Subject: Driverless truck for our cage carts

We run textile mills and want to stop pushing cage carts by hand. Please design a driverless low-lift fork truck that backs under the short end of a cart, lifts it clear of the floor, carries it and sets it down. We expect to take 150 a year.

The carts are 1,355 mm long and 980 mm wide, with 800 mm clear between the castors. Their bearers are 108 mm above the floor, and the end frame tube lies between 148 and 188 mm. A full cart weighs 200 to 400 kg. The truck must also be rated for 1,500 kg centred 600 mm from the fork heel. A carried cart must hang at least 80 mm clear of the floor, and a lift may take 5 s.

With a cart aboard, the whole train may be 2.2 m long. The truck may be 900 mm wide and 2.2 m high, and must weigh no more than 500 kg because it rides in our goods lifts. It must turn round within a 3 m circle and travel at 1.2 m/s with the rated load. Stacks along the aisles are up to 1.7 m high, and the navigation must see over them.

Our chargers are 48 V. We need 5 hours between charges, driving about a third of that time with carts. Floors are smooth, level, dry concrete, and there is lint everywhere. If the power fails, the load must stay up until somebody lowers it by hand.

People walk in the same aisles. Tell us plainly where the truck stands against ISO 3691-4.

The maker is a general machinery firm with machining, sheet metal, welding, moulding and painting. It has regular suppliers of castings, forgings, extrusions, gears, hydraulics, drives and electronics.

# The design

**Where the wheels go**

The mass limit rules out a counterbalanced truck. With 1,500 kg at 0.6 m, the moment about a front axle at the heel is 900 kg m, so a 500 kg truck would need its own centre 1.8 m behind that axle. The load must stand on rollers inside the forks.

Rollers near the fork tips give the best stability. With them 1.33 m from the heel, though, the nose corner sweeps a circle of about 3.6 m. I put them 751 mm from the heel when raised, which gives a wheelbase of 991 mm to one steered drive wheel. Steering 90° each way turns the truck about a point between the rollers. The circle is 2.47 m with the forks up and 2.56 m with them down.

The price is overhang: a cart's centre lies about 100 mm beyond the rollers. I estimate the truck at 400 kg, centred 0.79 m on the nose side of them, so it holds a 400 kg cart about eight times over (400 × 0.79 against 400 × 0.1).

At the rating, the rollers carry (1,500 × 840 + 400 × 198) / 991 = 1,351 kg, or 3.3 kN each on four. Two rollers sit in each free bogie, so they share the load.

**Lifting from 80 mm**

The bearers are 108 mm up. Rollers of 80 mm and a fork top at 80 mm leave 28 mm for entry. A stroke of 120 mm then hangs the cart 92 mm clear.

One cylinder raises the fork frame at the heel. The rollers must go down by the same amount, and a linkage does this without a second cylinder. Each fork has a short cross shaft whose lever bears in a slot of the drive frame. As the fork rises, the shaft turns and pushes a rod, and the rod swings the roller arm down.

The cylinder lifts about 1,610 kg with the fork frame, or 15.8 kN. At 110 bar a 40 mm bore gives 13.8 kN and fails. A 50 mm bore gives 21.6 kN, or 20.5 kN after 5% loss. The pump's 3.5 l/min moves it at 30 mm/s, so a lift takes 4 s.

The rods see their worst load as the lift begins, when the arm lies flat: 6.3 kN × 150 / 34 = 28 kN. The bought rod ends take 45 kN. Each shaft's pin sits in a cheek and a lug in line with the fork's two walls, so most of this thrust goes straight into the fork instead of bending the bulkhead.

The forks are 6 mm S235 channels, 160 by 60 mm, with 8 mm bars doubling their walls. The linkage is S355, and the pins are hardened 42CrMo4. The levers' tracks and the lift's guide rails are wear plate, because steel rollers run on them.

**A short body round the drive**

A cart already takes 1,355 mm of the 2.2 m. A traction motor lying beside the wheel would reach 35 + 193 = 228 mm from the steering axis before any gearing, and the body's back is only 215 mm away. I stand the motor upright on the axis, over a 24:1 wheel gearbox. The body is then 405 mm long.

- **Traction:** rolling drag at 2% is 1,900 × 9.81 × 0.02 = 373 N, or 39 N m at the 210 mm wheel. The motor gives 2.55 × 24 × 0.9 = 55 N m, and 3,000 rpm gives 1.37 m/s.
- **Steering:** scrubbing the tyre at standstill takes about 0.6 × 4.0 kN × 17.5 mm = 42 N m. A 200 W servo through 204.5:1 gives 105 N m. Its pinion then loads the gearhead shaft with 1.0 kN, against 1.5 kN allowed.
- **Brake:** 8 N m at the motor is 1.83 kN at the tyre. That is 0.96 m/s² with the rated load, or about 1 m from full speed.

Three points at the nose need springs. The drive wheel's springs give 176 N/mm and the two castors 45 N/mm each, so the drive wheel takes two thirds of any added load. It carries about 2.5 kN empty and 4.0 kN at the rating.

**Frames, covers and post for 150 a year**

No press or casting die pays at this volume. The frames are laser-cut plate, bent where needed and welded, then reamed in line. Welded widths wander, so a pack of shim rings under each pin's circlips takes up the error. Side covers are 2 mm sheet. The hood has a compound shape, so it is thermoformed ABS from one simple tool. Its sides close in by 3° to release it.

The post is 100 mm square tube. It puts the lidar's window at 1,910 mm, above the stacks and above the lamp and antenna beside it.

**Sensors, leads and hose**

A photoelectric sensor at each heel looks out 168 mm above the floor with the forks down, which is the middle of the cart's frame tube. Two more look out at the fork tips. Two compact scanners hang in the front corners and see through a slot from 92 to 122 mm.

The DN 6 hose runs in a U of 78 mm radius, against 75 mm allowed. The fork leads hang in a loop between two clamps. The traction motor's leads arch over 540 mm between their clips, so 90° of steering twists them 167° a metre; they are rated for 180°.

**Putting it together**

The fork frame, with its arms, shafts and guide rails, enters the drive frame from behind. The rails are then dowelled and screwed, and the cylinder follows. The complete drive unit goes in from the front, then links, spring brackets and castors. The post is screwed from below on two dowels. Electronics and battery come next, then the covers. For service the hood comes off with four screws and uncovers the battery. The top cover's notch is open to the back, so the cover slides off with the post in place.

**Check against the brief**

- Rated load: not shown yet. The cylinder gives 20.5 kN of lift against 15.8 kN of weight, but linkage friction may bring the need to about 19 kN, to be tested. That leaves only 8% on an estimate; if the test finds more friction, the cylinder needs a larger bore, and above 55 mm a pump with more flow too, to lift within 5 s.
- Cart fit: met; 560 mm over the forks in 800 mm, and 28 mm under the bearers.
- Cart clearance and lift time: met, 92 mm and 4 s.
- Speed: the drive reaches 1.37 m/s with the rated load. The truck slows itself for loads heavier than a full cart, though, so the speed it can allow at the rating is to be tested.
- Turning circle: met, 2.56 m at worst.
- Length with cart: met, 1,973 mm. Width over the stop buttons: met, 778 mm. Height: met, 1,955 mm.
- View over the stacks: met, 1,910 mm.
- Mass: estimated at 400 kg, to be weighed.
- Five hours: open, to be tested. With the electronics at their full 156 W and 300 W for driving a full cart, the truck needs (156 + 300 / 3) W × 5 h / 48 V = 26.7 Ah. A quarter on top, for the converter's loss and the cells' ageing, makes 33.3 Ah, and the battery holds 34 Ah. The 2% to spare would have to cover lifts, steering and empty trips, so their draw must be added to the sum, and the battery enlarged if it falls short. Even without that quarter, one of 23 Ah would allow only 220 W on average and drive a full cart only about 20% of the time.
- Power failure: met. A check valve holds the load, and a knob on the lowering valve lets it down; the hood must come off first.
- Lint: to be tested. There is no fan, the load rollers run on sealed 6204-2RS bearings and the steering gears are skirted.
- ISO 3691-4: missed. The corners only have room for compact obstacle scanners, so person detection does not reach PL d. The bumper is no substitute: it gives about 10 mm, and the laden truck needs 47 mm to stop from 0.3 m/s on its brake. People walk in these aisles, so safety scanners that reach PL d must replace the compact ones. The front corners must grow to hold them, which costs some of the 227 mm of length and 0.44 m of turning circle to spare. From there they can't see behind the fork tips, so forks first the truck must keep to marked places for picking up and setting down, where nobody walks. The mills have yet to say whether they can set such places apart.

Other weak spots come from my own choices and stay open. The rating does not hold for a load centred further out: 1,500 kg tips the truck about 0.21 m beyond the rollers. The truck therefore weighs each load by oil pressure and sets an overload down. Oil pressure doesn't show where the centre lies, so a proximity switch in the near upright also watches the drive seat's edge, and has the load set down when the nose has risen 4 mm. The nose has then lost 4 × 266 = 1,064 N of its 3.1 kN. A full cart takes 400 × 9.81 × 100 / 991 = 396 N off it, which is 1.5 mm, and passes; 1,500 kg is set down from 72 mm beyond the rollers. On the way, the switch must stay open for half a second, so that a bump doesn't set the load down. With the forks up, the rated load sinks the nose by 2.24 kN / 266 N/mm = 8.4 mm, out of 10 mm of spring travel. As the lift begins, the rollers stand 45 mm further out, the nose takes 2.8 kN and the springs reach their stops. With the forks down, the arms clear the floor by 8 mm. Empty, the brake asks for a grip of 0.73 and may lock the tyre. A full cart leaves 2.24 kN on the drive wheel and raises that to 1.83 / 2.24 = 0.82.

The model below doesn't have the safety scanners and their larger corners yet. Release waits for them, for the tests and the weighing in the list above, and for three more checks: the new scanners' view ahead and along both sides of a carried cart, a trial with a load set too far out, and stops on the brake alone, empty and with a full cart, to see how far and how straight the truck slides. The five-hour test must measure what the electronics and the drive each draw on the first truck.

design.py (build123d, millimetres) builds the pieces and their assembly, and ends with product, the parts list, where each made piece names the folder of its shop programs. Its other words: bodies: what moves as one, the first standing still; joins: how the copies of a body hold; joints: a tree, each at 0 in the pose drawn; stops: copies that meet at the end of a range; loops: pins that close a linkage; couples: gears, screws, belts and cables; rolls: how it runs on the floor; springs: their two ends; cables: drawn only; order: each copy with the way it comes from, and how far; show: about six seconds of the product at work; along: threaded on before the wire is fixed; carries: the load of its use; yearly: how many are made in a year; spec: the ratings, loads, sizes and flows of such a product; drives: what moves each axis; tools: tool points with their payload; unit: two parts of one bought reducer or screw. Part 1 of 6:

FILE: design.py
"""Long-fork driverless cart mover: a low-lift truck with one steered drive wheel, a hydraulic lift and a sensor post."""

from collections import namedtuple
from math import asin, atan2, cos, degrees, dist, radians, sin, sqrt, tan

from build123d import *


# The datum of frames and covers is on the floor, under the middle of the body's back. The nose points to -x; the forks are raised.
SIDES = (-1, 1)  # near, far
PX, NX, PY, NY, UP, DOWN = (1, 0, 0), (-1, 0, 0), (0, 1, 0), (0, -1, 0), (0, 0, 1), (0, 0, -1)

# Body
NOSE_X, HALF_W, CORNER_R = -405, 350, 65
SKIRT_Z, BASE_Z, SLOT_Z, COVER_Z, TOP_Z = 50, 72, 92, 122, 972
SKIN, SKIN_R, SEAM = 2, 2, 1.5  # cover sheet, its bend radius, the gap between covers
ROOF_TOP = TOP_Z - SKIN
BUMPER_Z, BUMPER_H, BUMPER_D, BUMPER_END = 54, 26, 18, -36
WHITE_REAR_Z, WHITE_TOP, WHITE_KNEE, WHITE_LOW = 845, (-188, 797), (-249, 354), (-340, 305)
RETURN_Y = 286  # inner edge of the white covers' back flanges, too near the fork frame for a finger
SCAN_NOTCH = (-364, -311, 150)  # from x, to x, up to z
SPEAKER_AT, SPEAKER_PITCH, SOUND_SLOT_W, SOUND_PITCH, SOUND_ANGLE = (-98, 700), 68, 5, 13, -50
BREATHER_AT, BREATHER_PITCH = (-93, 793), 16
WING_TOP, WING_LOW = (-152, 958), (-174, 802)  # front edge of the top cover's wings
STOP_AT, STOP_HOLE, GUARD_W, GUARD_L, GUARD_H = (-96, 912), 22.3, 50, 64, 30
BACK_COVER_Z, SLIT_W, SLIT_TOP = 600, 70, 780  # the cylinder's lugs rise in the back cover's slit, which ends a finger's room above them
SHIELD_X, SHIELD_W, SHIELD_T, SHIELD_LAP, SHIELD_FOOT = -SKIN - 3, 100, 4, 20, 62  # a shield rides on the lugs and shuts the slit at every height
CHARGE_AT, CHARGE_PITCH = (-75, 330), 110  # charge contacts on the far side
ISOLATOR_AT, ISOLATOR_W, ISOLATOR_D, ISOLATOR_L, ISOLATOR_PITCH = (-125, 725), 64, 44, 36, 48  # battery isolator on the far side

# Hood and console
HOOD_X, HOOD_R, HOOD_T, HOOD_DRAFT, HOOD_EDGE_R, TRIM_R = -402, 60, 3, 3, 10, 4  # the sides close in toward the nose, to leave the tool
CONSOLE_X, CONSOLE_Z, CONSOLE_ANGLE, BEVEL_W, BEVEL_H, LEDGE_Z = -192, 1074, 23, 40, 30, 976
HOOD_SCREW_HIGH, HOOD_SCREW_LOW = (-166, 964), (-247, 452)
VENT = [(-297, 428), (-266, 436), (-216, 788), (-246, 780)]
LOUVRE_Z, LOUVRE_PITCH, LOUVRES = 510, 12, 16
REFLECTOR = [(-290, 977), (-283, 960), (-224, 985), (-199, 986), (-197, 1012), (-203, 1015)]
LENS_T, LENS_Z, LENS_H, LENS_TAIL, LENS_END_Y = 3, 314, 30, [(-255, 361), (-262, 386)], 120
LIGHT_AT, LIGHT_ANGLE, LIGHT_W, LIGHT_T = (-299, 351), 29, 26, 6
GLOW_Z, GLOW_H, GLOW_L, GLOW_SIDE, GLOW_FRONT = LENS_Z + LENS_H / 2, 14, 80, (-392, -338), (126, 330)  # slots in the hood, all along behind the lenses
PANEL_U, PANEL_L, PANEL_W, PANEL_T = -105, 180, 590, 2  # middle along the slope, length, width
CONSOLE_WINDOW = (-358, -222, 272)  # from x, to x, half width
BACKING_W, BACKING_T = 20, 5  # tapped strips under the panel
DISPLAY_L, DISPLAY_W, BUTTON_D = 130, 190, 19
BUTTONS, KEY_AT = [(u, y) for y in (-220, 200) for u in (-155, -120, -85)], (-150, -150)

# Post and head
POST_X, POST_W, POST_T, POST_R = -80, 100, 5, 10
FLANGE_T, FLANGE_PITCH, POST_WAY, POST_DOWEL_D, POST_DOWEL_Y = 12, 66, 40, 8, 35  # the post's foot is screwed and dowelled to the roof from below
STRIP_Z, STRIP_L, STRIP_W, STRIP_PITCH = 1533, 302, 34, 344
LIGHT_BOARD_L, LIGHT_BOARD_W, LIGHT_GAP, BOARD_T, LIGHT_PITCH, LIGHT_PLUG = 270, 30, 20, 1.6, 254, (-130, 9.5)  # a board passes through its window
LIGHT_BRACKET_W, LENS_PLAY = 14, 0.3
CAP_T, CAP_Z, CAP_X, CAP_LIP = 2.5, 1775, -158, 16
CAP_LAND, CAP_PLAY, CAP_LEAD = 99, 0.4, 2  # the post's top is milled to this width and chamfered
HEAD_Z, HEAD_T, HEAD_W, BOOM_X, BOOM_W, HEAD_WAY = 1822, 5, 116, -282, 96, (-112, 30)
LIDAR_X, LIDAR_D, LIDAR_H, LIDAR_PLATE, LIDAR_PLATE_T, LEG_PITCH, LEG_H = -118, 80, 78, 96, 10, 74, 40
LAMP_X, LAMP_D, LAMP_H = -280, 50, 37
CAMERA_AT, CAMERA_TILT, CAMERA_W, CAMERA_H, CAMERA_D, HANGER_L, HANGER_T = (-254, 1770), 45, 90, 52, 30, 43, 3
CAMERA_WAY_Z, LEAD_WAY, GROMMET_T, GROMMET_BARB, GROMMET_ROOM = 1798, 16, 2, 0.8, 6
PENDANT_Z, PENDANT_W, PENDANT_H, PENDANT_D, GRIP_W, GRIP_L, HOLDER_Z, HOLDER_T = 1197, 90, 89, 42, 38, 112, 1308, 3
HOLDER_W, PEG_D, PEG_L, PEG_PITCH, GRIP_Y, SLEEVE_L = 82, 10, 18, 58, -2, 60
ANTENNA_AT, ANTENNA_D, ANTENNA_H, ANTENNA_STUD, ANTENNA_STUD_L = (-52, 29), 40, 15, 12, 16
SOCKET_AT = (-165, -120)
POST_FOOT, POST_TOP, CAP_HALF = ROOF_TOP + FLANGE_T, HEAD_Z - CAP_T, (CAP_LAND + CAP_PLAY) / 2 + CAP_T

# Drive frame
PLATE, SKIRT_T = 12, 6
WALL_T, WALL_Y, WALL_X, WALL_CUT, WALL_END, LAND = 8, 308, -358, 65, -12, 4
DECK_Z, DECK_END, WELL_R, SCANNER_WAY, BUMPER_WAY = 236, -80, 124, (-346, 326), (-339, -206)
DECK_TOP, ROOF_Z = DECK_Z + PLATE, ROOF_TOP - PLATE
RIB_Y, RIB_T, RIB_Z, TRACK_X, TRACK_L = 126, 15, 112, -210, 60
UPRIGHT_Y, UPRIGHT_X, ROOF_X, HAND_HOLE = 222, -385, -190, (-330, -150, 660, 800)
OUTSIDE_Y = UPRIGHT_Y + PLATE
STAY_W, BACK_STAY_Z, BEAM_Z, BEAM_H, BEAM_T = 16, 820, 252, 78, 10
CASTOR_Y, CASTOR_H, CASTOR_D, CASTOR_TRAIL, CASTOR_HOLES, CASTOR_T = 220, 140, 100, 25, (80, 60), 6
CASTOR_BUMP, CASTOR_DROOP, CASTOR_TUBE, CASTOR_STEM = 10, 6, 54, 42
CASTOR_SPRING_Z, CASTOR_SPRING_D, CASTOR_WIRE, CASTOR_FITTED = -14, 30, 5, 90
RAIL_X, RAIL_W, RAIL_T, RAIL_Z, RAIL_L, RAIL_DEEP = -45, 60, 28, 252, 495, 19.5
RAIL_SCREW_Z, DOWEL_Z, DOWEL_D, DOWEL_L = (350, 470, 590, 710), (380, 680), 10, 20
SCANNER_AT, SCANNER_W, SCANNER_Z, SCANNER_H, BRACKET_T = (-332, 312), 50, 95, 67, 3
TRAY_Z, TRAY_X, TRAY_L, BATTERY = 570, -315, 146, (140, 370, 220)
BOARD_X, BOARD_Z, BOARD_H, TRAY_T, TRAY_FLANGE = -103, 580, 365, 3, 38
SHELF_Y, PACKER_T, PACKER_W = 220, 2, 24  # half width of tray and plate; shims, chosen at assembly, fill the gap to the uprights
PACK_X, PACK_Z, PUMP_Y, PUMP_PORT = -150, 445, 53, (-120, 435)
HOSE_D, HOSE_R, HOSE_TOP, HOSE_NUT, HOSE_STUD, ELBOW_Z, FERRULE_END = 12, 78, 570, 14, 10, 26, 42  # DN 6 hose, EN 857 1SC, with 24 degree cones M14 x 1.5
LIMIT_X, LIMIT_Z, LIMIT_L, LIMIT_GAP, VANE_H = -90, 495, 60, 2, 30
LIMIT_LEAD = 3  # a lift switch meets the edge of the cheek's vane so far before the stroke ends
NOSE_RISE = 4  # the nose switch loses the drive seat's edge when a load has raised the nose so far
LEAD_Y, LEAD_PITCH, LEAD_OFF, LOOP_Z, CLIP_X = -110, 6, 6, (555, 540), (200, 500, 1000, 1300)  # the fork sensors' leads
RESISTOR_AT, RESISTOR_L, RESISTOR_W, RESISTOR_H, RESISTOR_FOOT, RESISTOR_PITCH = (-190, 605), 165, 60, 30, 2, 150  # brake resistor, outside the near upright

# Fork frame
STROKE = 120
HEEL_X, BULKHEAD_T, BULKHEAD_Z, BULKHEAD_TOP = 25, 12, 135, 750
CHEEK_T, CHEEK_X = 15, -75
ACCESS_D = 50  # a plugged hole through which pliers reach the rear circlip of the cylinder's lower pin
HEEL_SENSOR, HEEL_SINK, HEEL_HOLES, HEEL_WINDOW = (20, 11, 31), 1, (-5, 25.4), (-7.5, 10.5, 40)  # holes: x, pitch; window: from y, to y, height
HEEL_BRACKET_T, HEEL_BRACKET_H, HEEL_FOOT = 2, 36, 28
TIP_SENSOR_D, TIP_SENSOR_L = 12, 45
EYE_BLOCK_W, EYE_BLOCK_H = 22, 20  # seats an eye bolt's whole collar
HEEL_RIB_X, HEEL_RIB_Z = -57, 150
FORK_Y, FORK_W, FORK_H, FORK_TOP, FORK_T, FORK_R = 200, 160, 60, 200, 6, 8
FORK_L, NOSE_L, NOSE_W, NOSE_H, TAPER_X, BELLY, STIFFENER_T = 1500, 125, 64, 32, 1150, 10, 8
ROLLER_WINDOW, KNUCKLE_WINDOW = (742, 902, 110), (640, 705, 54)  # from x, to x, width
FRAME_Y = FORK_Y + FORK_W / 2
CHEEK_Y, TIP_X = FRAME_Y - CHEEK_T, HEEL_X + FORK_L
TIP_SENSOR_Z = FORK_TOP - FORK_T - NOSE_H / 2
EYE_AT = (HEEL_X - EYE_BLOCK_W / 2, FRAME_Y - EYE_BLOCK_W / 2)
GUIDE_Z, TRACK_PLAY = (400, 715), 0.4
PAD_X, PAD_Z, PAD_D, PAD_L, PAD_PLAY = RAIL_X + 24, (440, 675), 20, 30, 0.2  # side pads, set to the rails' faces and locked
TRACK_D, TRACK_W, TRACK_HEAD, TRACK_STUD, TRACK_STUD_L, TRACK_THREAD_L = 35, 18, 19.6, 16, 32.5, 17  # track roller KR35

# Lift linkage
RAM_X, RAM_Z, RAM_BORE, RAM_ROD, RAM_CLOSED, RAM_EYE_W, RAM_PORT = -28, 308, 50, 30, 295, 30, 46
RAM_FLOOR, RAM_PISTON, RAM_GLAND, RAM_TOP, RAM_BOSS = 42, 32, 25, RAM_Z + RAM_CLOSED + STROKE, 36
SHAFT_X, SHAFT_Z, SHAFT_D, SHAFT_PIN, SHAFT_BUSH, HUB_R = -35, 212, 50, 30, (30, 34, 30), 35
SHAFT_LUG_Y, SHAFT_FLOAT = 120, 1  # each fork has its own short shaft, borne in line with both of the fork's walls
SHAFT_Y, SHAFT_L = (SHAFT_LUG_Y + FRAME_Y) / 2, CHEEK_Y - SHAFT_LUG_Y - CHEEK_T - 2 * SHAFT_FLOAT
LEVER_L, LEVER_T, LEVER_Y, LEVER_R, CRANK_L, LUG_T = 180, 16, 146, 37, 49, 10
PIVOT_X, PIVOT_Z, ARM_L, ARM_Y, ARM_R, ARM_HUB_D, KNUCKLE_L, KNUCKLE_ANGLE = 672, 148, 150, 53, 20, 40, 36, 30
ARM_HUB_BORE, HUB_BEVEL, KNUCKLE_WRAP = 21, 5, 10
BIG_PIN, SMALL_PIN, PIN_PLAY, PIN_FLOAT, PIN_END = 20, 16, 0.05, 0.4, 3.5
ARM_BUSH, ROD_BUSH, LINK_BUSH = (20, 23, 12), (16, 18, 25), (16, 18, 16)
ROD_W, ROD_H, ROD_BELLY, ROD_TAPER, ROD_EYE_R, ROD_START, ROD_END_W, ROD_END_L = 25, 18, 26, 200, 15, 66, 21, 92

# Load rollers
ROLLER_D, ROLLER_W, ROLLER_PITCH, BOGIE_T, BOGIE_R, BOGIE_PEAK = 80, 80, 88, 10, 20, 33
BEARING_6204, SHIM_T, STUB_D, STUB_PLAY, AXLE_GROOVE = (20, 47, 14), 2, 16, 0.04, (18, 6)
AXLE_Z, BOGIE_Y = ROLLER_D / 2, ROLLER_W / 2 + SHIM_T

ARM_ANGLE = degrees(asin((PIVOT_Z - AXLE_Z) / ARM_L))
LEVER_ANGLE = degrees(asin(STROKE / 2 / LEVER_L))
BOGIE_X = PIVOT_X + ARM_L * cos(radians(ARM_ANGLE))
LEVER_X, TRACK_Z = SHAFT_X - LEVER_L * cos(radians(LEVER_ANGLE)), SHAFT_Z - STROKE / 2
CRANK_PIN = (SHAFT_X, SHAFT_Z - CRANK_L)
KNUCKLE_PIN = (PIVOT_X + KNUCKLE_L * sin(radians(KNUCKLE_ANGLE)), PIVOT_Z + KNUCKLE_L * cos(radians(KNUCKLE_ANGLE)))
ROD_L = dist(CRANK_PIN, KNUCKLE_PIN)
ROD_ANGLE = degrees(asin((KNUCKLE_PIN[1] - CRANK_PIN[1]) / ROD_L))

# Steered drive, about the steering axis
STEER_X, WHEEL_D, WHEEL_W, RIM_D, WHEEL_WEB = -215, 210, 70, 170, (-2, 10)
WHEEL_Z, LAYSHAFT_Y, GEARBOX_TOP, NECK_TOP = WHEEL_D / 2, 60, 262, 333
MODULE, RING_TEETH, PINION_TEETH, RING_T, RING_HUB, BACKLASH = 2.5, 90, 22, 20, (132, 4), 0.15
PINION_Y = -MODULE * (RING_TEETH + PINION_TEETH) / 2
PINION_Z, PINION_W, PINION_L, PINION_HUB, PINION_BORE, KEY_W, KEY_TOP = 260, 24, 29, 32, 16, 5, 10.3
SLEW_BORE, SLEW_D, SLEW_H, SLEW_SPLIT, SLEW_INNER, SLEW_OUTER, SLEW_SINK = 90, 210, 25, 148, 112, 187, 8.6  # crossed roller bearing RU148X
SLEW_Z = GEARBOX_TOP + RING_T + RING_HUB[1]
SEAT_T, SEAT_RECESS, SEAT_W, SEAT_NEAR, SEAT_FAR, SEAT_HOLE = 15, 3, 240, -205, 160, 156
SEAT_R, SEAT_MIDDLE, GEAR_GUARD_T = 25, (SEAT_NEAR + SEAT_FAR) / 2, 1.5
SEAT_Z, SEAT_BORE = SLEW_Z + SLEW_H - SEAT_RECESS, SLEW_D + 0.15
SEAT_TOP, TIE_HOLES = SEAT_Z + SEAT_T, [(x, y) for x in (-95, 95) for y in (-140, 130)]
SEAT_RIB_X, SEAT_RIB_T, SEAT_RIB_H, SEAT_RIB_FLAT, SEAT_RIB_TOE, SEAT_RIB_INSET = 108, 6, 60, 140, 12, 15  # two ribs keep the bearing's recess flat under the wheel's load
ADAPTER_D, ADAPTER_T, ADAPTER_BORE, ADAPTER_PCD, NECK_PILOT, FLAG_R, FLAG_W = 148, 15, 40, 66, (39.98, 6), 98, 24
DOWEL_ANGLE, DOWEL_SLOT, DOWEL_PLAY = 135, 12, 0.1  # the adapter's dowel stands in a radial slot, so that the pilot alone centres it
MOTOR_W, MOTOR_L, MOTOR_PILOT, MOTOR_PCD, MOTOR_SHAFT, BRAKE_H, ENCODER_H = 110, 130, (95, 3.5), 130, 19, 43, 20
MOTOR_Z = NECK_TOP + ADAPTER_T
SERVO_W, SERVO_PCD, SERVO_PILOT, GEARHEAD_L, SERVO_L, SERVO_SHAFT = 60, 70, 50, 77, 115, 14
GEARHEAD_COLLAR, GEARHEAD_SHOULDER, GEARHEAD_SHAFT_L = 22, 7, 35  # diameter; lengths from the flange
END_WASHER, END_WAY = (25, 5.3, 5), 32  # the deck is notched under the pinion's end screw
GEARHEAD_Z = PINION_Z + PINION_L + GEARHEAD_SHOULDER  # sunk through the seat, so that the teeth meet at the middle of its stock shaft
POCKET_W, POCKET_R, MOUNT_T, MOUNT_WALL = 64, 8, 20, 10
SWITCH_R, SWITCH_ANGLES = 84, (-100.5, 0, 100.5)  # the flag's edge reaches a limit switch at 92 degrees
END_STOP_R, END_STOP_ANGLE, END_STOP_D, END_STOP_H = 90, 111, 16, 25  # and a hard stop at 98
TRACTION_STAGES, GEARHEAD_RATIO = (4, 6), 50
SPUR_Z, SPUR_W, CROWN_Y, CROWN_D, COUPLING_Z = 222, 18, 42, 120, 300
SPUR_D, BEVEL_D = 2 * LAYSHAFT_Y / (TRACTION_STAGES[0] + 1), CROWN_D / TRACTION_STAGES[1]
POWER_PLUG = (66, 0, MOTOR_L + 20)
BRAKE_PLUG, ENCODER_PLUG = [(x, 0, MOTOR_L + BRAKE_H + ENCODER_H + 10) for x in (30, 10)]  # in line, so that no lead swings under the battery tray
SERVO_PLUGS = [(10, y, GEARHEAD_L + SERVO_L + 16) for y in (10, -10)]  # power, encoder

# The traction motor's three leads arch, as one bundle, from a clip on the near upright to a clip on the steering axis. The 540 mm between
# the clips take the steering's 90 degrees each way as 167 degrees of twist a metre, and the suspension's travel as a slight bend
BUNDLE_D, CLIP_LINER, CLIP_BAND, CLIP_W, CLIP_SCREW_X, CLIP_END = 15, 1.5, 0.8, 12, 14.5, 20.5
CLIP_AXIS, FRAME_CLIP_Z, TURRET_CLIP_Z, ARCH_Z = BUNDLE_D / 2 + CLIP_LINER + CLIP_BAND, 640, 615, 732  # the arch springs from ARCH_Z
LEAD_STAY_T, LEAD_STAY_X, LEAD_STAY_Z, LEAD_FOOT_H, LEAD_FOOT_Y, LEAD_ARM_Z, LEAD_ARM_H = 3, -82, 88, 40, 36, 195, 12  # about the motor's flange; the arm swings under the battery tray

# Suspension: the castors are sprung too, and softer, so that the drive wheel takes two thirds of what a load adds
LINK_Y, LINK_L, LINK_Z, LINK_W, LINK_EYE_D, LINK_R, TRAVEL = 135, 60, (365, 475), 120, 30, 20, 10
LINK_FLANGE, LINK_SHIM, LINK_PLAY = (24, 1), (22, 0.5), 0.1  # the shims are chosen to leave this end play
LUG_X, WEB_Y = (LINK_W + LINK_PLAY) / 2 + LINK_FLANGE[1] + LINK_SHIM[1], 102
SPRING_X, SPRING_Y, SPRING_D, SPRING_WIRE, SPRING_COILS, SPRING_FREE, SPRING_FITTED = 65, -180, 44, 7, 5.5, 114, 103
ANGLE_LEG, ANGLE_T, ANGLE_L, PILLAR_D, PILLAR_NECK = 70, 10, 56, 26, 18
ANGLE_Z, PILLAR_L = SEAT_TOP + SPRING_FITTED, SPRING_FITTED + ANGLE_T + TRAVEL

# Units on the electronics plate: y, z, width, height, depth
Unit = namedtuple("Unit", "y z w h d")
UNITS = {
    "Traction drive": Unit(-145, 660, 90, 120, 45),
    "Steering drive": Unit(-45, 660, 80, 120, 40),
    "Converter": Unit(36, 660, 64, 120, 35),
    "Main contactor": Unit(96, 660, 44, 80, 50),
    "Precharge resistor": Unit(136, 660, 24, 60, 16),
    "Pump contactor": Unit(176, 660, 44, 80, 50),
    "Safety controller": Unit(40, 795, 120, 90, 45),
    "Fuse block": Unit(155, 795, 90, 70, 35),
    "Computer": Unit(-110, 900, 160, 60, 50),
    "Network switch": Unit(40, 900, 100, 60, 30),
    "Wireless client": Unit(150, 900, 80, 60, 25),
}
STRIP_UP, STRIP_IN = 6, 12  # a unit's terminal strips: off its face, in from its ends
IO_AT, IO_SIZE, IO_GAP, PLUG_H = (-110, 800), (160, 100), 10, 7
IO_HOLES = [(x, y) for x in (-75, 0, 75) for y in (-45, 45)]
IO_ROW = [s * (16 + 14 * k) for s in SIDES for k in range(4)[::s]]
IO_PLUGS = {  # where each lead plugs into the board
    **dict(zip(["Fork sensor 1", "Fork sensor 2", "Nose switch", "Spare 1", "Steering switch 1", "Steering switch 2", "Steering switch 3", "Drive bus"], [(x, -43) for x in IO_ROW])),
    **dict(zip(["Supply", "Computer bus", "Spare 2", "Button 5", "Button 4", "Button 3", "Button 2", "Button 1"], [(x, 43) for x in IO_ROW])),
    **{f"Lift switch {k}": (73, y) for k, y in ((1, 8), (2, -8))},
    **{name: (-73, 9.5 * k - 33.25) for k, name in enumerate(["Valve", "Pump", "Loudspeaker", "Corner light 1", "Corner light 2", "Post light 1", "Post light 2", "Lamp"])},
}

# The cart that it carries
CART_X, CART_L, CART_W, CART_Z, CART_H, CART_TUBE, CART_BAYS, CART_CLEAR = 195, 1355, 980, 240, 710, 40, 9, 92
HEEL_SENSOR_Z = CART_Z + CART_TUBE / 2 + STROKE - CART_CLEAR  # with the forks down, the beams meet the middle of the standing cart's frame tube

# Threads: pitch, tap drill, clearance hole (ISO 273); heads: diameter, height, key
PITCH = {3: 0.5, 4: 0.7, 5: 0.8, 6: 1, 8: 1.25, 10: 1.5, 12: 1, 16: 2, 20: 1.5}
TAP_DRILL = {d: round(d - pitch, 1) for d, pitch in PITCH.items()}
CLEAR = {3: 3.4, 4: 4.5, 5: 5.5, 6: 6.6, 8: 9, 10: 11}
HEADS = {
    "ISO4762": {3: (5.5, 3, 2.5), 4: (7, 4, 3), 5: (8.5, 5, 4), 6: (10, 6, 5), 8: (13, 8, 6), 10: (16, 10, 8)},
    "ISO7380": {3: (5.7, 1.65, 2), 4: (7.6, 2.2, 2.5), 5: (9.5, 2.75, 3), 6: (10.5, 3.3, 4)},
}
CLINCH = {4: (5.4, 7.9, 2), 6: (8.7, 11, 4)}  # self-clinching nuts: hole, body, height
CIRCLIPS = {16: (15.2, 1, 2.2, 3.7), 20: (19, 1.2, 2.6, 4), 30: (28.6, 1.5, 3.5, 5)}  # DIN 471: groove, thickness, ring width, lug
SHIM_RINGS = {16: 22, 20: 28, 30: 42}  # DIN 988: outside diameter
G_QUARTER = (13.2, 1.337)  # pipe thread G1/4: diameter, pitch
LEAD_IN = 0.5  # chamfer at the mouth of a fit
RISING, HANGING = (Align.CENTER, Align.CENTER, Align.MIN), (Align.CENTER, Align.CENTER, Align.MAX)


# ---------------------------------------------------------------- sketch and feature helpers


def plan(z):
    """Sketch in x, y; extrudes upward."""
    return Plane.XY.offset(z)


def side(y):
    """Sketch in x, z; extrudes toward -y."""
    return Plane.XZ.offset(-y)


def front(x):
    """Sketch in y, z; extrudes toward +x."""
    return Plane.YZ.offset(x)


def facing(point, way):
    """A place whose z points along way."""
    return Location(Plane(point, z_dir=way))


def polar(radius, angle):
    return radius * cos(radians(angle)), radius * sin(radians(angle))


def grid(a, b, middle=(0, 0)):
    return [(middle[0] + i * a / 2, middle[1] + k * b / 2) for i in SIDES for k in SIDES]


def mirrored(points):
    """Half an outline and its mirror image about the first axis."""
    return [*points, *[(p[0], -p[1], *p[2:]) for p in reversed(points)]]


def outline(plane, points):
    """A closed outline; a third number rounds that corner."""
    if sum(a[0] * b[1] - a[1] * b[0] for a, b in zip(points, [*points[1:], points[0]])) < 0:
        points = points[::-1]
    with BuildSketch() as sketch:
        Polygon(*[p[:2] for p in points], align=None)
        for x, y, radius in [p for p in points if len(p) == 3 and p[2]]:
            fillet(sketch.vertices().sort_by_distance((x, y, 0))[0], radius)
    return plane * sketch.sketch


def rectangle(plane, a0, a1, b0, b1, radius=0):
    return outline(plane, [(a0, b0, radius), (a1, b0, radius), (a1, b1, radius), (a0, b1, radius)])


def slot(plane, middle, length, width, angle=0):
    with BuildSketch() as sketch:
        with Locations(middle):
            SlotOverall(length, width, rotation=angle)
    return plane * sketch.sketch


def eyes(plane, a, ra, b, rb):
    """Two circles and the tangents between them."""
    way, spread = degrees(atan2(b[1] - a[1], b[0] - a[0])), 90 - degrees(asin((ra - rb) / dist(a, b)))
    rim = lambda centre, radius, turn: Vector(centre) + Vector(polar(radius, way + turn))
    with BuildSketch() as sketch:
        with BuildLine():
            ThreePointArc(rim(a, ra, spread), rim(a, ra, 180), rim(a, ra, -spread))
            Line(rim(a, ra, -spread), rim(b, rb, -spread))
            ThreePointArc(rim(b, rb, -spread), rim(b, rb, 0), rim(b, rb, spread))
            Line(rim(b, rb, spread), rim(a, ra, spread))
        make_face()
    return plane * sketch.sketch


def bent(plane, points, t, radii):
    """Section of a bent sheet: one face runs through the points, the metal lies to their left; radii are the inner ones."""
    ways = [(Vector(b) - Vector(a)).normalized() for a, b in zip(points, points[1:])]
    radii = [0, *(radii if isinstance(radii, list) else [radii] * (len(points) - 2)), 0]
    face, back = [], []
    for point, before, after, radius in zip(points, [ways[0], *ways], [*ways, ways[-1]], radii):
        shift = Vector(-before.Y - after.Y, before.X + after.X) * (t / (1 + before.dot(after)))
        turn = before.cross(after).Z
        face.append((*point, radius + t * (turn > 1e-9)))
        back.append((point[0] + shift.X, point[1] + shift.Y, radius + t * (turn < -1e-9)))
    return outline(plane, face + back[::-1])


def turned(points):
    """Half section about z, as (diameter, z)."""
    return outline(Plane.XZ, [(p[0] / 2, *p[1:]) for p in points])


def boss(d, length, way, *points, mode=Mode.ADD):
    with Locations(*[facing(p, way) for p in points]):
        Cylinder(d / 2, length, align=RISING, mode=mode)


def drill(d, depth, way, *points):
    boss(d, depth, way, *points, mode=Mode.SUBTRACT)


def lead_in(d, way, *points):
    with Locations(*[facing(p, way) for p in points]):
        Cone(d / 2 + LEAD_IN, d / 2, LEAD_IN, align=RISING, mode=Mode.SUBTRACT)


def ream(d, depth, way, *points):
    """A through hole for a fit, with a lead-in at each end."""
    drill(d, depth, way, *points)
    lead_in(d, way, *points)
    lead_in(d, -Vector(way), *[Vector(p) + Vector(way) * depth for p in points])


def hexagon(plane, across):
    with BuildSketch() as sketch:
        RegularPolygon(across / 2, 6, major_radius=False)
    return plane * sketch.sketch


def gear(plane, teeth):
    """Involute spur gear, 20 degrees; the first tooth points along x."""
    pitch = MODULE * teeth / 2
    base, root, tip = pitch * cos(radians(20)), pitch - 1.25 * MODULE, pitch + MODULE
    involute = lambda r: sqrt((r / base) ** 2 - 1) - atan2(sqrt(r * r - base * base), base)
    half = lambda r: 90 / teeth + degrees(involute(pitch) - involute(r) - BACKLASH / 2 / pitch)
    low = max(base, root)
    with BuildSketch() as sketch:
        with BuildLine():
            for k in range(teeth):
                at = k * 360 / teeth
                for s in SIDES:
                    ThreePointArc(*[polar(r, at + s * half(r)) for r in (low, (low + tip) / 2, tip)])
                    if low > root:
                        Line(polar(root, at + s * half(low)), polar(low, at + s * half(low)))
                Line(polar(tip, at - half(tip)), polar(tip, at + half(tip)))
                Line(polar(root, at + half(low)), polar(root, at + 360 / teeth - half(low)))
        make_face()
    return plane * sketch.sketch


# ---------------------------------------------------------------- places

HOOD_HALF = HALF_W - WING_TOP[0] * tan(radians(HOOD_DRAFT))  # the hood's side planes at x = 0
HOOD_SIDES = [Plane((0, s * HOOD_HALF, 0), (cos(radians(HOOD_DRAFT)), s * sin(radians(HOOD_DRAFT)), 0), (s * sin(radians(HOOD_DRAFT)), -cos(radians(HOOD_DRAFT)), 0)) for s in SIDES]
CONSOLE = Location((CONSOLE_X, 0, CONSOLE_Z), (0, -CONSOLE_ANGLE, 0))
PANEL = CONSOLE * Pos(0, 0, PANEL_T)
STEER = Pos(STEER_X, 0, 0)
SERVO = STEER * Pos(0, PINION_Y, GEARHEAD_Z)
MOTOR = STEER * Pos(0, 0, MOTOR_Z)
PINION_TURN = Rot(0, 0, -90)  # a tooth of the pinion stands in a gap of the ring gear
PINION = STEER * Pos(0, PINION_Y, PINION_Z) * PINION_TURN
FORKS = [Pos(0, s * FORK_Y, 0) for s in SIDES]
ARMS = [p * Pos(PIVOT_X, 0, PIVOT_Z) for p in FORKS]
BOGIES = [p * Pos(BOGIE_X, 0, AXLE_Z) for p in FORKS]
ROLLERS = [p * Pos(s * ROLLER_PITCH / 2, 0, 0) for p in BOGIES for s in SIDES]
RODS = [p * Location((CRANK_PIN[0], 0, CRANK_PIN[1]), (0, -ROD_ANGLE, 0)) for p in FORKS]
CASTORS = [Pos(STEER_X, s * CASTOR_Y, CASTOR_H) for s in SIDES]
RAILS = [Location((RAIL_X, s * OUTSIDE_Y, RAIL_Z), (0, 0, 90 - s * 90)) for s in SIDES]
SHAFTS = [facing((SHAFT_X, s * SHAFT_Y, SHAFT_Z), NY) for s in SIDES]
EYES = [Pos(EYE_AT[0], s * EYE_AT[1], BULKHEAD_TOP) for s in SIDES]
SIDE_PADS = [facing((PAD_X, s * FRAME_Y, z), (0, s, 0)) for s in SIDES for z in PAD_Z]
PAD_TIP = OUTSIDE_Y + RAIL_T + PAD_PLAY - FRAME_Y
GUIDE_ROLLERS = [facing((RAIL_X, s * CHEEK_Y, z), (0, -s, 0)) for s in SIDES for z in GUIDE_Z]
LEVER_ROLLERS = [facing((LEVER_X, s * LEVER_Y, TRACK_Z), (0, -s, 0)) for s in SIDES]
LINK_EYES = [facing((STEER_X, y, z), PX) for z in LINK_Z for y in (LINK_Y, LINK_Y + LINK_L)]
SPRINGS = [Pos(STEER_X + s * SPRING_X, SPRING_Y, SEAT_TOP) for s in SIDES]
STEER_SWITCHES = [STEER * Location((*polar(SWITCH_R, 90 + a), SEAT_TOP), (0, 0, 90 + a)) for a in SWITCH_ANGLES]
END_STOPS = [STEER * Pos(*polar(END_STOP_R, 90 + s * END_STOP_ANGLE), SEAT_TOP) for s in SIDES]
GEAR_GUARDS = [STEER * Location((0, SEAT_MIDDLE, 0), (0, 0, turn)) for turn in (0, 180)]
LIMITS = [facing((LIMIT_X, -UPRIGHT_Y, LIMIT_Z - STROKE / 2 + s * (STROKE / 2 + VANE_H / 2 - LIMIT_LEAD)), NY) for s in (1, -1)]
LIMIT_REACH = CHEEK_Y - UPRIGHT_Y - LIMIT_GAP
NOSE_SWITCH = facing((STEER_X - 20, -OUTSIDE_Y, SEAT_TOP - NOSE_RISE), PY)  # on the near upright's outer face; a third switch of the lift's kind
NOSE_BARREL = NOSE_SWITCH * Pos(0, 0, OUTSIDE_Y + SEAT_NEAR - GEAR_GUARD_T - LIMIT_GAP - LIMIT_REACH)
DOWELS = [facing((RAIL_X, s * (UPRIGHT_Y + DOWEL_L), z), (0, -s, 0)) for s in SIDES for z in DOWEL_Z]
POST_DOWELS = [Pos(POST_X, s * POST_DOWEL_Y, ROOF_TOP - DOWEL_L / 2) for s in SIDES]
ADAPTER_DOWEL = polar(ADAPTER_PCD / 2, DOWEL_ANGLE)
RAM = Pos(RAM_X, 0, RAM_Z)
PORTS = [Location(Plane((PUMP_PORT[0], UPRIGHT_Y, PUMP_PORT[1]), UP, NY)), RAM * Location(Plane((0, RAM_BOSS, RAM_PORT), UP, PY))]  # x is the way that the hose leaves
GAUGE_PORT = RAM * facing((0, -RAM_BOSS, RAM_PORT), NY)
LEAD_CLAMPS = [Location(Plane((x, LEAD_Y, z), NY, NX)) for x, z in zip((BOARD_X, HEEL_X - BULKHEAD_T), LOOP_Z)]
CLIP_Y, CLIP_Z = FORK_Y + 60, FORK_TOP - FORK_T - 4
LOOP_CLIPS = [Location(Plane((STEER_X, -UPRIGHT_Y, FRAME_CLIP_Z), PX, PY)), Location(Plane((STEER_X, CLIP_AXIS, TURRET_CLIP_Z), PX, NY))]  # on the frame, on the turret
HEEL_SENSORS = [p * Pos(HEEL_X, 0, HEEL_SENSOR_Z) for p in FORKS]
TIP_SENSORS = [p * facing((TIP_X, 0, TIP_SENSOR_Z), PX) for p in FORKS]
RESISTOR = Location(side(-OUTSIDE_Y)) * Pos(*RESISTOR_AT)
SCANNERS = [Location((SCANNER_AT[0], s * SCANNER_AT[1], SCANNER_Z + SCANNER_H), (0, 0, -s * 45)) for s in SIDES]  # +x toward the wall
SCANNER_BACK = (SCANNER_AT[1] - SCANNER_AT[0] - (WALL_Y - WALL_X - WALL_CUT)) / sqrt(2)
STOPS = [Location(Plane((STOP_AT[0], s * HALF_W, STOP_AT[1]), UP, (0, s, 0))) for s in SIDES]
SPEAKER = Location(side(SKIN - HALF_W)) * Pos(*SPEAKER_AT)
CHARGER = Location(Plane((CHARGE_AT[0], HALF_W, CHARGE_AT[1]), UP, PY))
ISOLATOR = Location(Plane((ISOLATOR_AT[0], HALF_W, ISOLATOR_AT[1]), UP, PY))
STRIPS = [Location(Plane((POST_X, s * (POST_W / 2 - POST_T), STRIP_Z), UP, (0, s, 0))) for s in SIDES]
LIGHT_BOARDS = [p * Pos(0, 0, -LIGHT_GAP - BOARD_T) for p in STRIPS]
LIGHT_BRACKETS = [p * Rot(0, 0, turn) for p in STRIPS for turn in (180, 0)]
HEAD_TOP = HEAD_Z + HEAD_T
LIDAR = Pos(LIDAR_X, 0, HEAD_TOP + LEG_H + LIDAR_PLATE_T)
LAMP = Pos(LAMP_X, 0, HEAD_TOP)
ANTENNA = Pos(*ANTENNA_AT, HEAD_TOP)
CAMERA = Location((CAMERA_AT[0], 0, CAMERA_AT[1]), (0, -CAMERA_TILT, 0))  # it looks along its -x
PENDANT = Pos(POST_X, -POST_W / 2 - 2 * HOLDER_T - PENDANT_D / 2, PENDANT_Z)
PACK = Pos(PACK_X, OUTSIDE_Y, PACK_Z)
BATTERY_SEAT = Pos(TRAY_X, 0, TRAY_Z + TRAY_T)
MOUNT = {name: Location(Plane((BOARD_X, u.y, u.z), NY, NX)) for name, u in UNITS.items()}  # x toward the near side, y up
IO_BOARD = Location(Plane((BOARD_X - IO_GAP, *IO_AT), NY, NX))
DECK_WAYS = [*[(SCANNER_WAY[0], s * SCANNER_WAY[1], DECK_TOP) for s in SIDES], (*BUMPER_WAY, DECK_TOP)]
GROMMETS = {  # hole, plate, places
    "Deck grommet": (LEAD_WAY, PLATE, [Pos(p) for p in DECK_WAYS]),
    "Roof grommet": (POST_WAY, PLATE, [Pos(POST_X, 0, ROOF_TOP)]),
    "Camera grommet": (LEAD_WAY, POST_T, [facing((POST_X - POST_W / 2, 0, CAMERA_WAY_Z), NX)]),
    "Head grommet": (HEAD_WAY[1], HEAD_T, [Pos(HEAD_WAY[0], 0, HEAD_TOP)]),
}
PINS = {  # diameter, grip, places
    "Shaft pin": (SHAFT_PIN, FRAME_Y - SHAFT_LUG_Y, SHAFTS),
    "Arm pin": (BIG_PIN, FORK_W, [p * Rot(90, 0, 0) for p in ARMS]),
    "Knuckle pin": (SMALL_PIN, ROD_W + 1 + 2 * LUG_T, [p * Location((ROD_L, 0, 0), (90, 0, 0)) for p in RODS]),
    "Crank pin": (SMALL_PIN, ROD_END_W + 1 + 2 * LUG_T, [p * Rot(90, 0, 0) for p in RODS]),
    "Cylinder pin": (BIG_PIN, RAM_EYE_W + 1 + 2 * BEAM_T, [facing((RAM_X, 0, RAM_Z), NX), facing((RAM_X, 0, RAM_TOP), NY)]),
    "Link pin": (SMALL_PIN, 2 * (LUG_X + PLATE), [p * Rot(180, 0, 0) for p in LINK_EYES]),
}
# Under each circlip lies a pack of shim rings, made up at assembly to suit the width as bent, welded and coated
PIN_SHIMS = {"Shaft pin": 2, "Arm pin": 2, "Knuckle pin": 1, "Crank pin": 1, "Cylinder pin": 2, "Link pin": 2}


def on_hood(out, t):
    """Both places of a flat piece that lies from out to out + t outside the hood's sides."""
    return [Location(HOOD_SIDES[0].offset(out)), Location(HOOD_SIDES[1].offset(-out - t))]


def pairs(places, y, t):
    """Places of two plates, drawn from 0 to -t in y, whose inner faces stand y from the middle."""
    return [p * Pos(0, at, 0) for p in places for at in (-y, y + t)]


def ends(places, z):
    """Places z from each middle, both facing outward."""
    return [p * Rot(turn, 0, 0) * Pos(0, 0, z) for p in places for turn in (0, 180)]


def flipped(z):
    """Turns a flat near-side piece over about the height z, for the far side."""
    return Location((0, 0, 2 * z), (180, 0, 0))


# ---------------------------------------------------------------- screws: each set places its screws and cuts their holes

Screws = namedtuple("Screws", "standard d length seats")  # every screw and stud has a nylon locking patch on its thread


def seats(way, *points):
    """Where screw heads bear; the shanks point along way."""
    return [facing(p, -Vector(way)) for p in points]


def both_sides(way, *points):
    """Seats for the near side, as given, and their mirror images."""
    return seats(way, *points) + seats((way[0], -way[1], way[2]), *[(x, -y, z) for x, y, z in points])


def circle_of(count, pcd, z, first=0):
    return [(*polar(pcd / 2, first + k * 360 / count), z) for k in range(count)]


def at(places, screws):
    """A unit's screws at each place of that unit."""
    return screws._replace(seats=[p * seat for p in places for seat in screws.seats])


def behind(places, depth):
    """Places so far below each one, facing the other way."""
    return [p * Location((0, 0, -depth), (180, 0, 0)) for p in places]


def clearance(*sets, hole=None):
    for screws in sets:
        with Locations(*[seat * Pos(0, 0, 0.1) for seat in screws.seats]):
            Cylinder((hole or CLEAR[screws.d]) / 2, screws.length + 0.1, align=HANGING, mode=Mode.SUBTRACT)


def tap_through(*sets):
    for screws in sets:
        with Locations(*screws.seats):
            Cylinder(screws.d / 2, screws.length + 2 * screws.d, align=HANGING, mode=Mode.SUBTRACT)


def tap_blind(*sets):
    """The thread runs two pitches past the screw's tip, the tap drill three more."""
    for screws in sets:
        pitch = PITCH[screws.d]
        thread, core = screws.length + 2 * pitch, TAP_DRILL[screws.d]
        with Locations(*screws.seats):
            Cylinder(screws.d / 2, thread, align=HANGING, mode=Mode.SUBTRACT)
            Cylinder(core / 2, thread + 3 * pitch, align=HANGING, mode=Mode.SUBTRACT)
        with Locations(*[seat * Location((0, 0, -thread - 3 * pitch), (180, 0, 0)) for seat in screws.seats]):
            Cone(core / 2, 0, core / 2 * tan(radians(31)), align=RISING, mode=Mode.SUBTRACT)


def sockets(*sets):
    """Tapped holes of a bought unit."""
    for screws in sets:
        with Locations(*screws.seats):
            Cylinder(screws.d / 2, screws.length + 1.5, align=HANGING, mode=Mode.SUBTRACT)


def counterbore(screws, d, depth):
    with Locations(*screws.seats):
        Cylinder(d / 2, depth, align=RISING, mode=Mode.SUBTRACT)


CAP, BUTTON = "ISO4762", "ISO7380"
HOOD_WASHER_T, LARGE_WASHER_T, STUD_WASHER_T = 1.6, 2.5, 3
COVER_HOLE, HOOD_HOLE = 6.5, 12  # oversize, for the welded frame and the hood's growth in heat
HOOD_SLEEVE = (10, 6.2)  # carries a hood screw's squeeze past the plastic
HOOD_SEATS = [Location(plane) * Location((x / cos(radians(HOOD_DRAFT)), z, 0), (90 + s * 90, 0, 0)) for s, plane in zip(SIDES, HOOD_SIDES) for x, z in (HOOD_SCREW_HIGH, HOOD_SCREW_LOW)]
RETURN_SCREW_Y = (RETURN_Y + HALF_W) / 2

# about the truck's datum
BUMPER_SCREWS = Screws(CAP, 5, 14, both_sides(NY, *[(x, SKIRT_T - HALF_W, SKIRT_Z + 12) for x in (-70, -300)]) + both_sides(NX, (NOSE_X + SKIRT_T, -170, SKIRT_Z + 12)))
RAIL_SCREWS = Screws(CAP, 8, 20, both_sides(NY, *[(RAIL_X, -UPRIGHT_Y, z) for z in RAIL_SCREW_Z]))
ANGLE_SCREWS = Screws(CAP, 8, 22, seats(PY, *[(STEER_X + s * SPRING_X + k * 14, -OUTSIDE_Y, ANGLE_Z + 46) for s in SIDES for k in SIDES]))
PILLAR_SCREWS = Screws(CAP, 10, 140, [p * Pos(0, 0, PILLAR_L + LARGE_WASHER_T) for p in SPRINGS])
TRAY_SCREWS = Screws(CAP, 6, 25, both_sides(PY, *[(TRAY_X + s * 50, -OUTSIDE_Y, TRAY_Z - 20) for s in SIDES]))
PLATE_SCREWS = Screws(CAP, 6, 25, both_sides(PY, *[(BOARD_X - 20, -OUTSIDE_Y, z) for z in (BOARD_Z + 85, BOARD_Z + BOARD_H - 30)]))
FRONT_SCREWS = Screws(BUTTON, 5, 10, both_sides(PX, *[(NOSE_X, y, DECK_Z + PLATE / 2) for y in (-40, -240)]))
RETURN_SCREWS = Screws(BUTTON, 5, 10, both_sides(NX, *[(0, -RETURN_SCREW_Y, z) for z in (DECK_Z + PLATE / 2, BACK_STAY_Z)]))
BACK_SCREWS = Screws(BUTTON, 5, 10, both_sides(NX, (0, -160, ROOF_Z + PLATE / 2), (0, -UPRIGHT_Y - PLATE / 2, 790)))
HOOD_SCREWS = Screws(BUTTON, 6, 12, [p * Pos(0, 0, HOOD_WASHER_T) for p in HOOD_SEATS])
POST_SCREWS = Screws(CAP, 10, 25, seats(UP, *[(x, y, ROOF_Z) for x, y in grid(FLANGE_PITCH, FLANGE_PITCH, (POST_X, 0))]))
TOP_SCREWS = Screws(BUTTON, 5, 10, seats(DOWN, *[(x, y, TOP_Z) for x, y in grid(90, 360, (POST_X, 0))]))
STRIP_SCREWS = Screws(BUTTON, 4, 10, both_sides(PY, *[(POST_X, -POST_W / 2, STRIP_Z + s * STRIP_PITCH / 2) for s in SIDES]))
CAP_SCREWS = Screws(BUTTON, 5, 8, both_sides(PY, *[(x, -CAP_HALF, 1795) for x in (-92, -46)]))
HOLDER_SCREWS = Screws(BUTTON, 4, 8, seats(PY, *[(POST_X + s * 13, -POST_W / 2 - HOLDER_T, HOLDER_Z) for s in SIDES]))
HANGER_SCREWS = Screws(BUTTON, 4, 8, both_sides(UP, (BOOM_X + 14, -28, HEAD_Z - HANGER_T)))
SHIELD_SCREWS = Screws(BUTTON, 5, 12, both_sides(DOWN, (SHIELD_X - SHIELD_FOOT + 10, -(RAM_EYE_W + 1 + BEAM_T) / 2, BULKHEAD_TOP + SHIELD_T)))
LEGS = [(x, y, HEAD_TOP) for x, y in grid(LEG_PITCH, LEG_PITCH, (LIDAR_X, 0))]

# about the origin of the unit that they hold
CASTOR_SCREWS = Screws(CAP, 8, 16, seats(UP, *[(x, y, -CASTOR_T) for x, y in grid(*CASTOR_HOLES)]))
AXLE_SCREWS = Screws("ISO4026", 5, 10, [seat for s in SIDES for seat in both_sides((-s, 0, 0), (s * (ROLLER_PITCH / 2 + AXLE_GROOVE[0] / 2 + 10), -BOGIE_Y - BOGIE_T / 2, 0))])
OUTER_SCREWS = Screws(CAP, 8, 25, seats(UP, *circle_of(12, SLEW_OUTER, SLEW_Z + SLEW_SINK)))
INNER_SCREWS = Screws(CAP, 8, 55, seats(DOWN, *circle_of(12, SLEW_INNER, SLEW_Z + SLEW_H - SLEW_SINK)))
ADAPTER_SCREWS = Screws(CAP, 6, 16, seats(DOWN, *circle_of(4, ADAPTER_PCD, NECK_TOP + 5)))
WHEEL_SCREWS = Screws(CAP, 10, 25, seats(PY, *[(x, WHEEL_WEB[0], WHEEL_Z + z) for x, z, _ in circle_of(5, 80, 0, 90)]))
MOTOR_SCREWS = Screws(CAP, 8, 25, seats(DOWN, *circle_of(4, MOTOR_PCD, 12, 45)))
SERVO_SCREWS = Screws(CAP, 5, 16, seats(DOWN, *circle_of(4, SERVO_PCD, 10, 45)))
STEERING_SCREWS = Screws(CAP, 5, 14, seats(DOWN, *circle_of(4, SERVO_PCD, GEARHEAD_L + 7)))
PINION_SCREWS = Screws(BUTTON, 5, 16, seats(UP, (0, 0, -END_WASHER[2])))
SHAFT_END_SCREWS = at([Pos(0, 0, PINION_Z - GEARHEAD_Z)], PINION_SCREWS)  # the same, about the gearhead's flange
SWITCH_SCREWS = Screws(CAP, 3, 10, seats(DOWN, (0, 0, 5)))
END_STOP_SCREWS = Screws(CAP, 10, 35, seats(DOWN, (0, 0, END_STOP_H)))
GUARD_SCREWS = Screws(BUTTON, 5, 8, both_sides(PX, (-SEAT_W / 2 - GEAR_GUARD_T, -100, SEAT_Z + SEAT_T / 2)))
CLAMP_SCREWS = Screws(BUTTON, 4, 10, seats(DOWN, *[(s * 20, 0, 4) for s in SIDES]))
CLIP_SCREWS = Screws(BUTTON, 5, 8, seats(DOWN, (CLIP_SCREW_X, 0, 2 * CLIP_BAND)))
LEAD_STAY_SCREWS = Screws(CAP, 5, 10, seats(PX, *[(-MOTOR_W / 2 - LEAD_STAY_T, LEAD_FOOT_Y - 8, LEAD_STAY_Z + LEAD_FOOT_H / 2 + s * 12) for s in SIDES]))
RESISTOR_SCREWS = Screws(CAP, 4, 10, seats(DOWN, *[(s * RESISTOR_PITCH / 2, 0, RESISTOR_FOOT) for s in SIDES]))
SENSOR_SCREWS = Screws(BUTTON, 3, 8, seats(NY, *[(HEEL_HOLES[0], HEEL_SENSOR[1] / 2 + HEEL_BRACKET_T, s * HEEL_HOLES[1] / 2) for s in SIDES]))
HEEL_SCREWS = Screws(BUTTON, 4, 8, seats(PX, *[(-BULKHEAD_T - HEEL_BRACKET_T, HEEL_FOOT - 7, s * 10) for s in SIDES]))
PACK_SCREWS = Screws(CAP, 8, 20, seats(NY, *[(x, 8, z) for x, z in grid(110, 200, (0, -15))]))
PUMP_SCREWS = Screws(CAP, 6, 16, [seat for s in SIDES for seat in seats((0, 0, -s), *[(x, y, s * 31) for x, y in grid(74, 74, (0, PUMP_Y))])])
BATTERY_SCREWS = Screws(CAP, 6, 12, seats(DOWN, *[(x, y, 4) for x, y in grid(BATTERY[0] - 40, BATTERY[1] + 30)]))
SCANNER_SCREWS = Screws(CAP, 4, 10, seats(DOWN, *[(0, s * 17, BRACKET_T) for s in SIDES]))

BRACKET_SCREWS = Screws(CAP, 5, 10, seats(PX, *[(SCANNER_BACK - BRACKET_T, 0, z) for z in (21, 39)]))
SPEAKER_SCREWS = Screws(BUTTON, 3, 10, seats(DOWN, *[(x, y, SKIN) for x, y in grid(SPEAKER_PITCH, SPEAKER_PITCH)]))
CHARGE_SCREWS = Screws(BUTTON, 5, 10, seats(UP, *[(s * CHARGE_PITCH / 2, 0, -SKIN) for s in SIDES]))
ISOLATOR_SCREWS = Screws(BUTTON, 4, 8, seats(UP, *[(x, y, -SKIN) for x, y in grid(ISOLATOR_PITCH, ISOLATOR_PITCH)]))
PANEL_SCREWS = Screws(BUTTON, 4, 10, seats(DOWN, *[(u, y, PANEL_T) for u, y in grid(PANEL_L - 18, PANEL_W - 18, (PANEL_U, 0))]))
DISPLAY_SCREWS = Screws(BUTTON, 3, 12, seats(DOWN, *[(u, y, 5) for u, y in grid(DISPLAY_L - 10, DISPLAY_W - 10, (PANEL_U, 0))]))
LIGHT_SCREWS = Screws(BUTTON, 4, 6, seats(DOWN, *[(s * LIGHT_PITCH / 2, 0, BOARD_T) for s in SIDES]))
LEG_SCREWS = Screws(BUTTON, 5, 16, seats(DOWN, *[(x, y, 0) for x, y in grid(LEG_PITCH, LEG_PITCH)]))
LIDAR_SCREWS = Screws(CAP, 4, 16, seats(UP, *circle_of(4, 56, -LIDAR_PLATE_T)))
LAMP_SCREWS = Screws(BUTTON, 4, 8, seats(DOWN, *[(35, s * 10, 4) for s in SIDES]))
VISOR_SCREWS = Screws(BUTTON, 4, 8, seats(NX, *[(CAMERA_D / 2 + SKIN, s * 30, 0) for s in SIDES]))
TILT_SCREWS = Screws(BUTTON, 4, 8, both_sides(PY, *[(x, -CAMERA_W / 2 - HANGER_T, z) for x, z in ((9, 12), (-9, 8))]))
IO_SCREWS = Screws(BUTTON, 3, 6, seats(DOWN, *[(x, y, BOARD_T) for x, y in IO_HOLES]))


def unit_screws(unit):
    return Screws(CAP, 4, 8, seats(DOWN, *[(s * (unit.w / 2 - 12), s * (unit.h / 2 + 6), 3) for s in SIDES]))


SCREWS = {
    "Bumper screw": BUMPER_SCREWS, "Rail screw": RAIL_SCREWS, "Spring bracket screw": ANGLE_SCREWS, "Pillar screw": PILLAR_SCREWS,
    "Tray screw": TRAY_SCREWS, "Plate screw": PLATE_SCREWS, "Front cover screw": FRONT_SCREWS, "Side cover screw": RETURN_SCREWS,
    "Back cover screw": BACK_SCREWS, "Hood screw": HOOD_SCREWS, "Post screw": POST_SCREWS, "Strip screw": STRIP_SCREWS,
    "Cap screw": CAP_SCREWS, "Holder screw": HOLDER_SCREWS, "Hanger screw": HANGER_SCREWS, "Top cover screw": TOP_SCREWS,
    "Castor screw": at(CASTORS, CASTOR_SCREWS), "Isolator screw": at([ISOLATOR], ISOLATOR_SCREWS), "Axle set screw": at(BOGIES, AXLE_SCREWS),
    "Outer ring screw": at([STEER], OUTER_SCREWS), "Inner ring screw": at([STEER], INNER_SCREWS), "Adapter screw": at([STEER], ADAPTER_SCREWS),
    "Wheel screw": at([STEER], WHEEL_SCREWS), "Motor screw": at([MOTOR], MOTOR_SCREWS), "Gearhead screw": at([SERVO], SERVO_SCREWS),
    "Steering motor screw": at([SERVO], STEERING_SCREWS), "Pinion screw": at([PINION], PINION_SCREWS), "Switch screw": at(STEER_SWITCHES, SWITCH_SCREWS), "Pack screw": at([PACK], PACK_SCREWS),
    "Pump screw": at([PACK], PUMP_SCREWS), "Battery screw": at([BATTERY_SEAT], BATTERY_SCREWS), "Scanner screw": at(SCANNERS, SCANNER_SCREWS), "Bracket screw": at(SCANNERS, BRACKET_SCREWS),
    "Speaker screw": at([SPEAKER], SPEAKER_SCREWS), "Contact screw": at([CHARGER], CHARGE_SCREWS), "Panel screw": at([CONSOLE], PANEL_SCREWS),
    "Display screw": at([PANEL], DISPLAY_SCREWS), "Light board screw": at(LIGHT_BOARDS, LIGHT_SCREWS), "Leg screw": at([LIDAR], LEG_SCREWS),
    "Lidar screw": at([LIDAR], LIDAR_SCREWS), "Lamp screw": at([LAMP], LAMP_SCREWS), "Visor screw": at([CAMERA], VISOR_SCREWS),
    "Tilt screw": at([CAMERA], TILT_SCREWS), "IO board screw": at([IO_BOARD], IO_SCREWS),
    "End stop screw": at(END_STOPS, END_STOP_SCREWS), "Guard screw": at(GEAR_GUARDS, GUARD_SCREWS), "Clamp screw": at(LEAD_CLAMPS, CLAMP_SCREWS),
    "Shield screw": SHIELD_SCREWS, "Clip screw": at(LOOP_CLIPS, CLIP_SCREWS), "Lead stay screw": at([MOTOR], LEAD_STAY_SCREWS), "Resistor screw": at([RESISTOR], RESISTOR_SCREWS),
    "Sensor screw": at(HEEL_SENSORS, SENSOR_SCREWS), "Heel bracket screw": at(HEEL_SENSORS, HEEL_SCREWS),
    "Unit screw": Screws(CAP, 4, 8, [MOUNT[name] * seat for name, unit in UNITS.items() for seat in unit_screws(unit).seats]),
}
CLINCHED = {  # self-clinching nuts: the sheet, their screws, and what those pass before the sheet
    "Tray nut": ("Battery tray", TRAY_SCREWS, PLATE + PACKER_T),
    "Battery nut": ("Battery tray", SCREWS["Battery screw"], 4),
    "Plate nut": ("Electronics plate", PLATE_SCREWS, PLATE + PACKER_T),
    "Unit nut": ("Electronics plate", SCREWS["Unit screw"], 3),
    "Clamp nut": ("Electronics plate", at(LEAD_CLAMPS[:1], CLAMP_SCREWS), 4),
}


def clinch_holes(piece):
    for sheet, screws, _ in CLINCHED.values():
        if sheet == piece:
            clearance(screws, hole=CLINCH[screws.d][0])
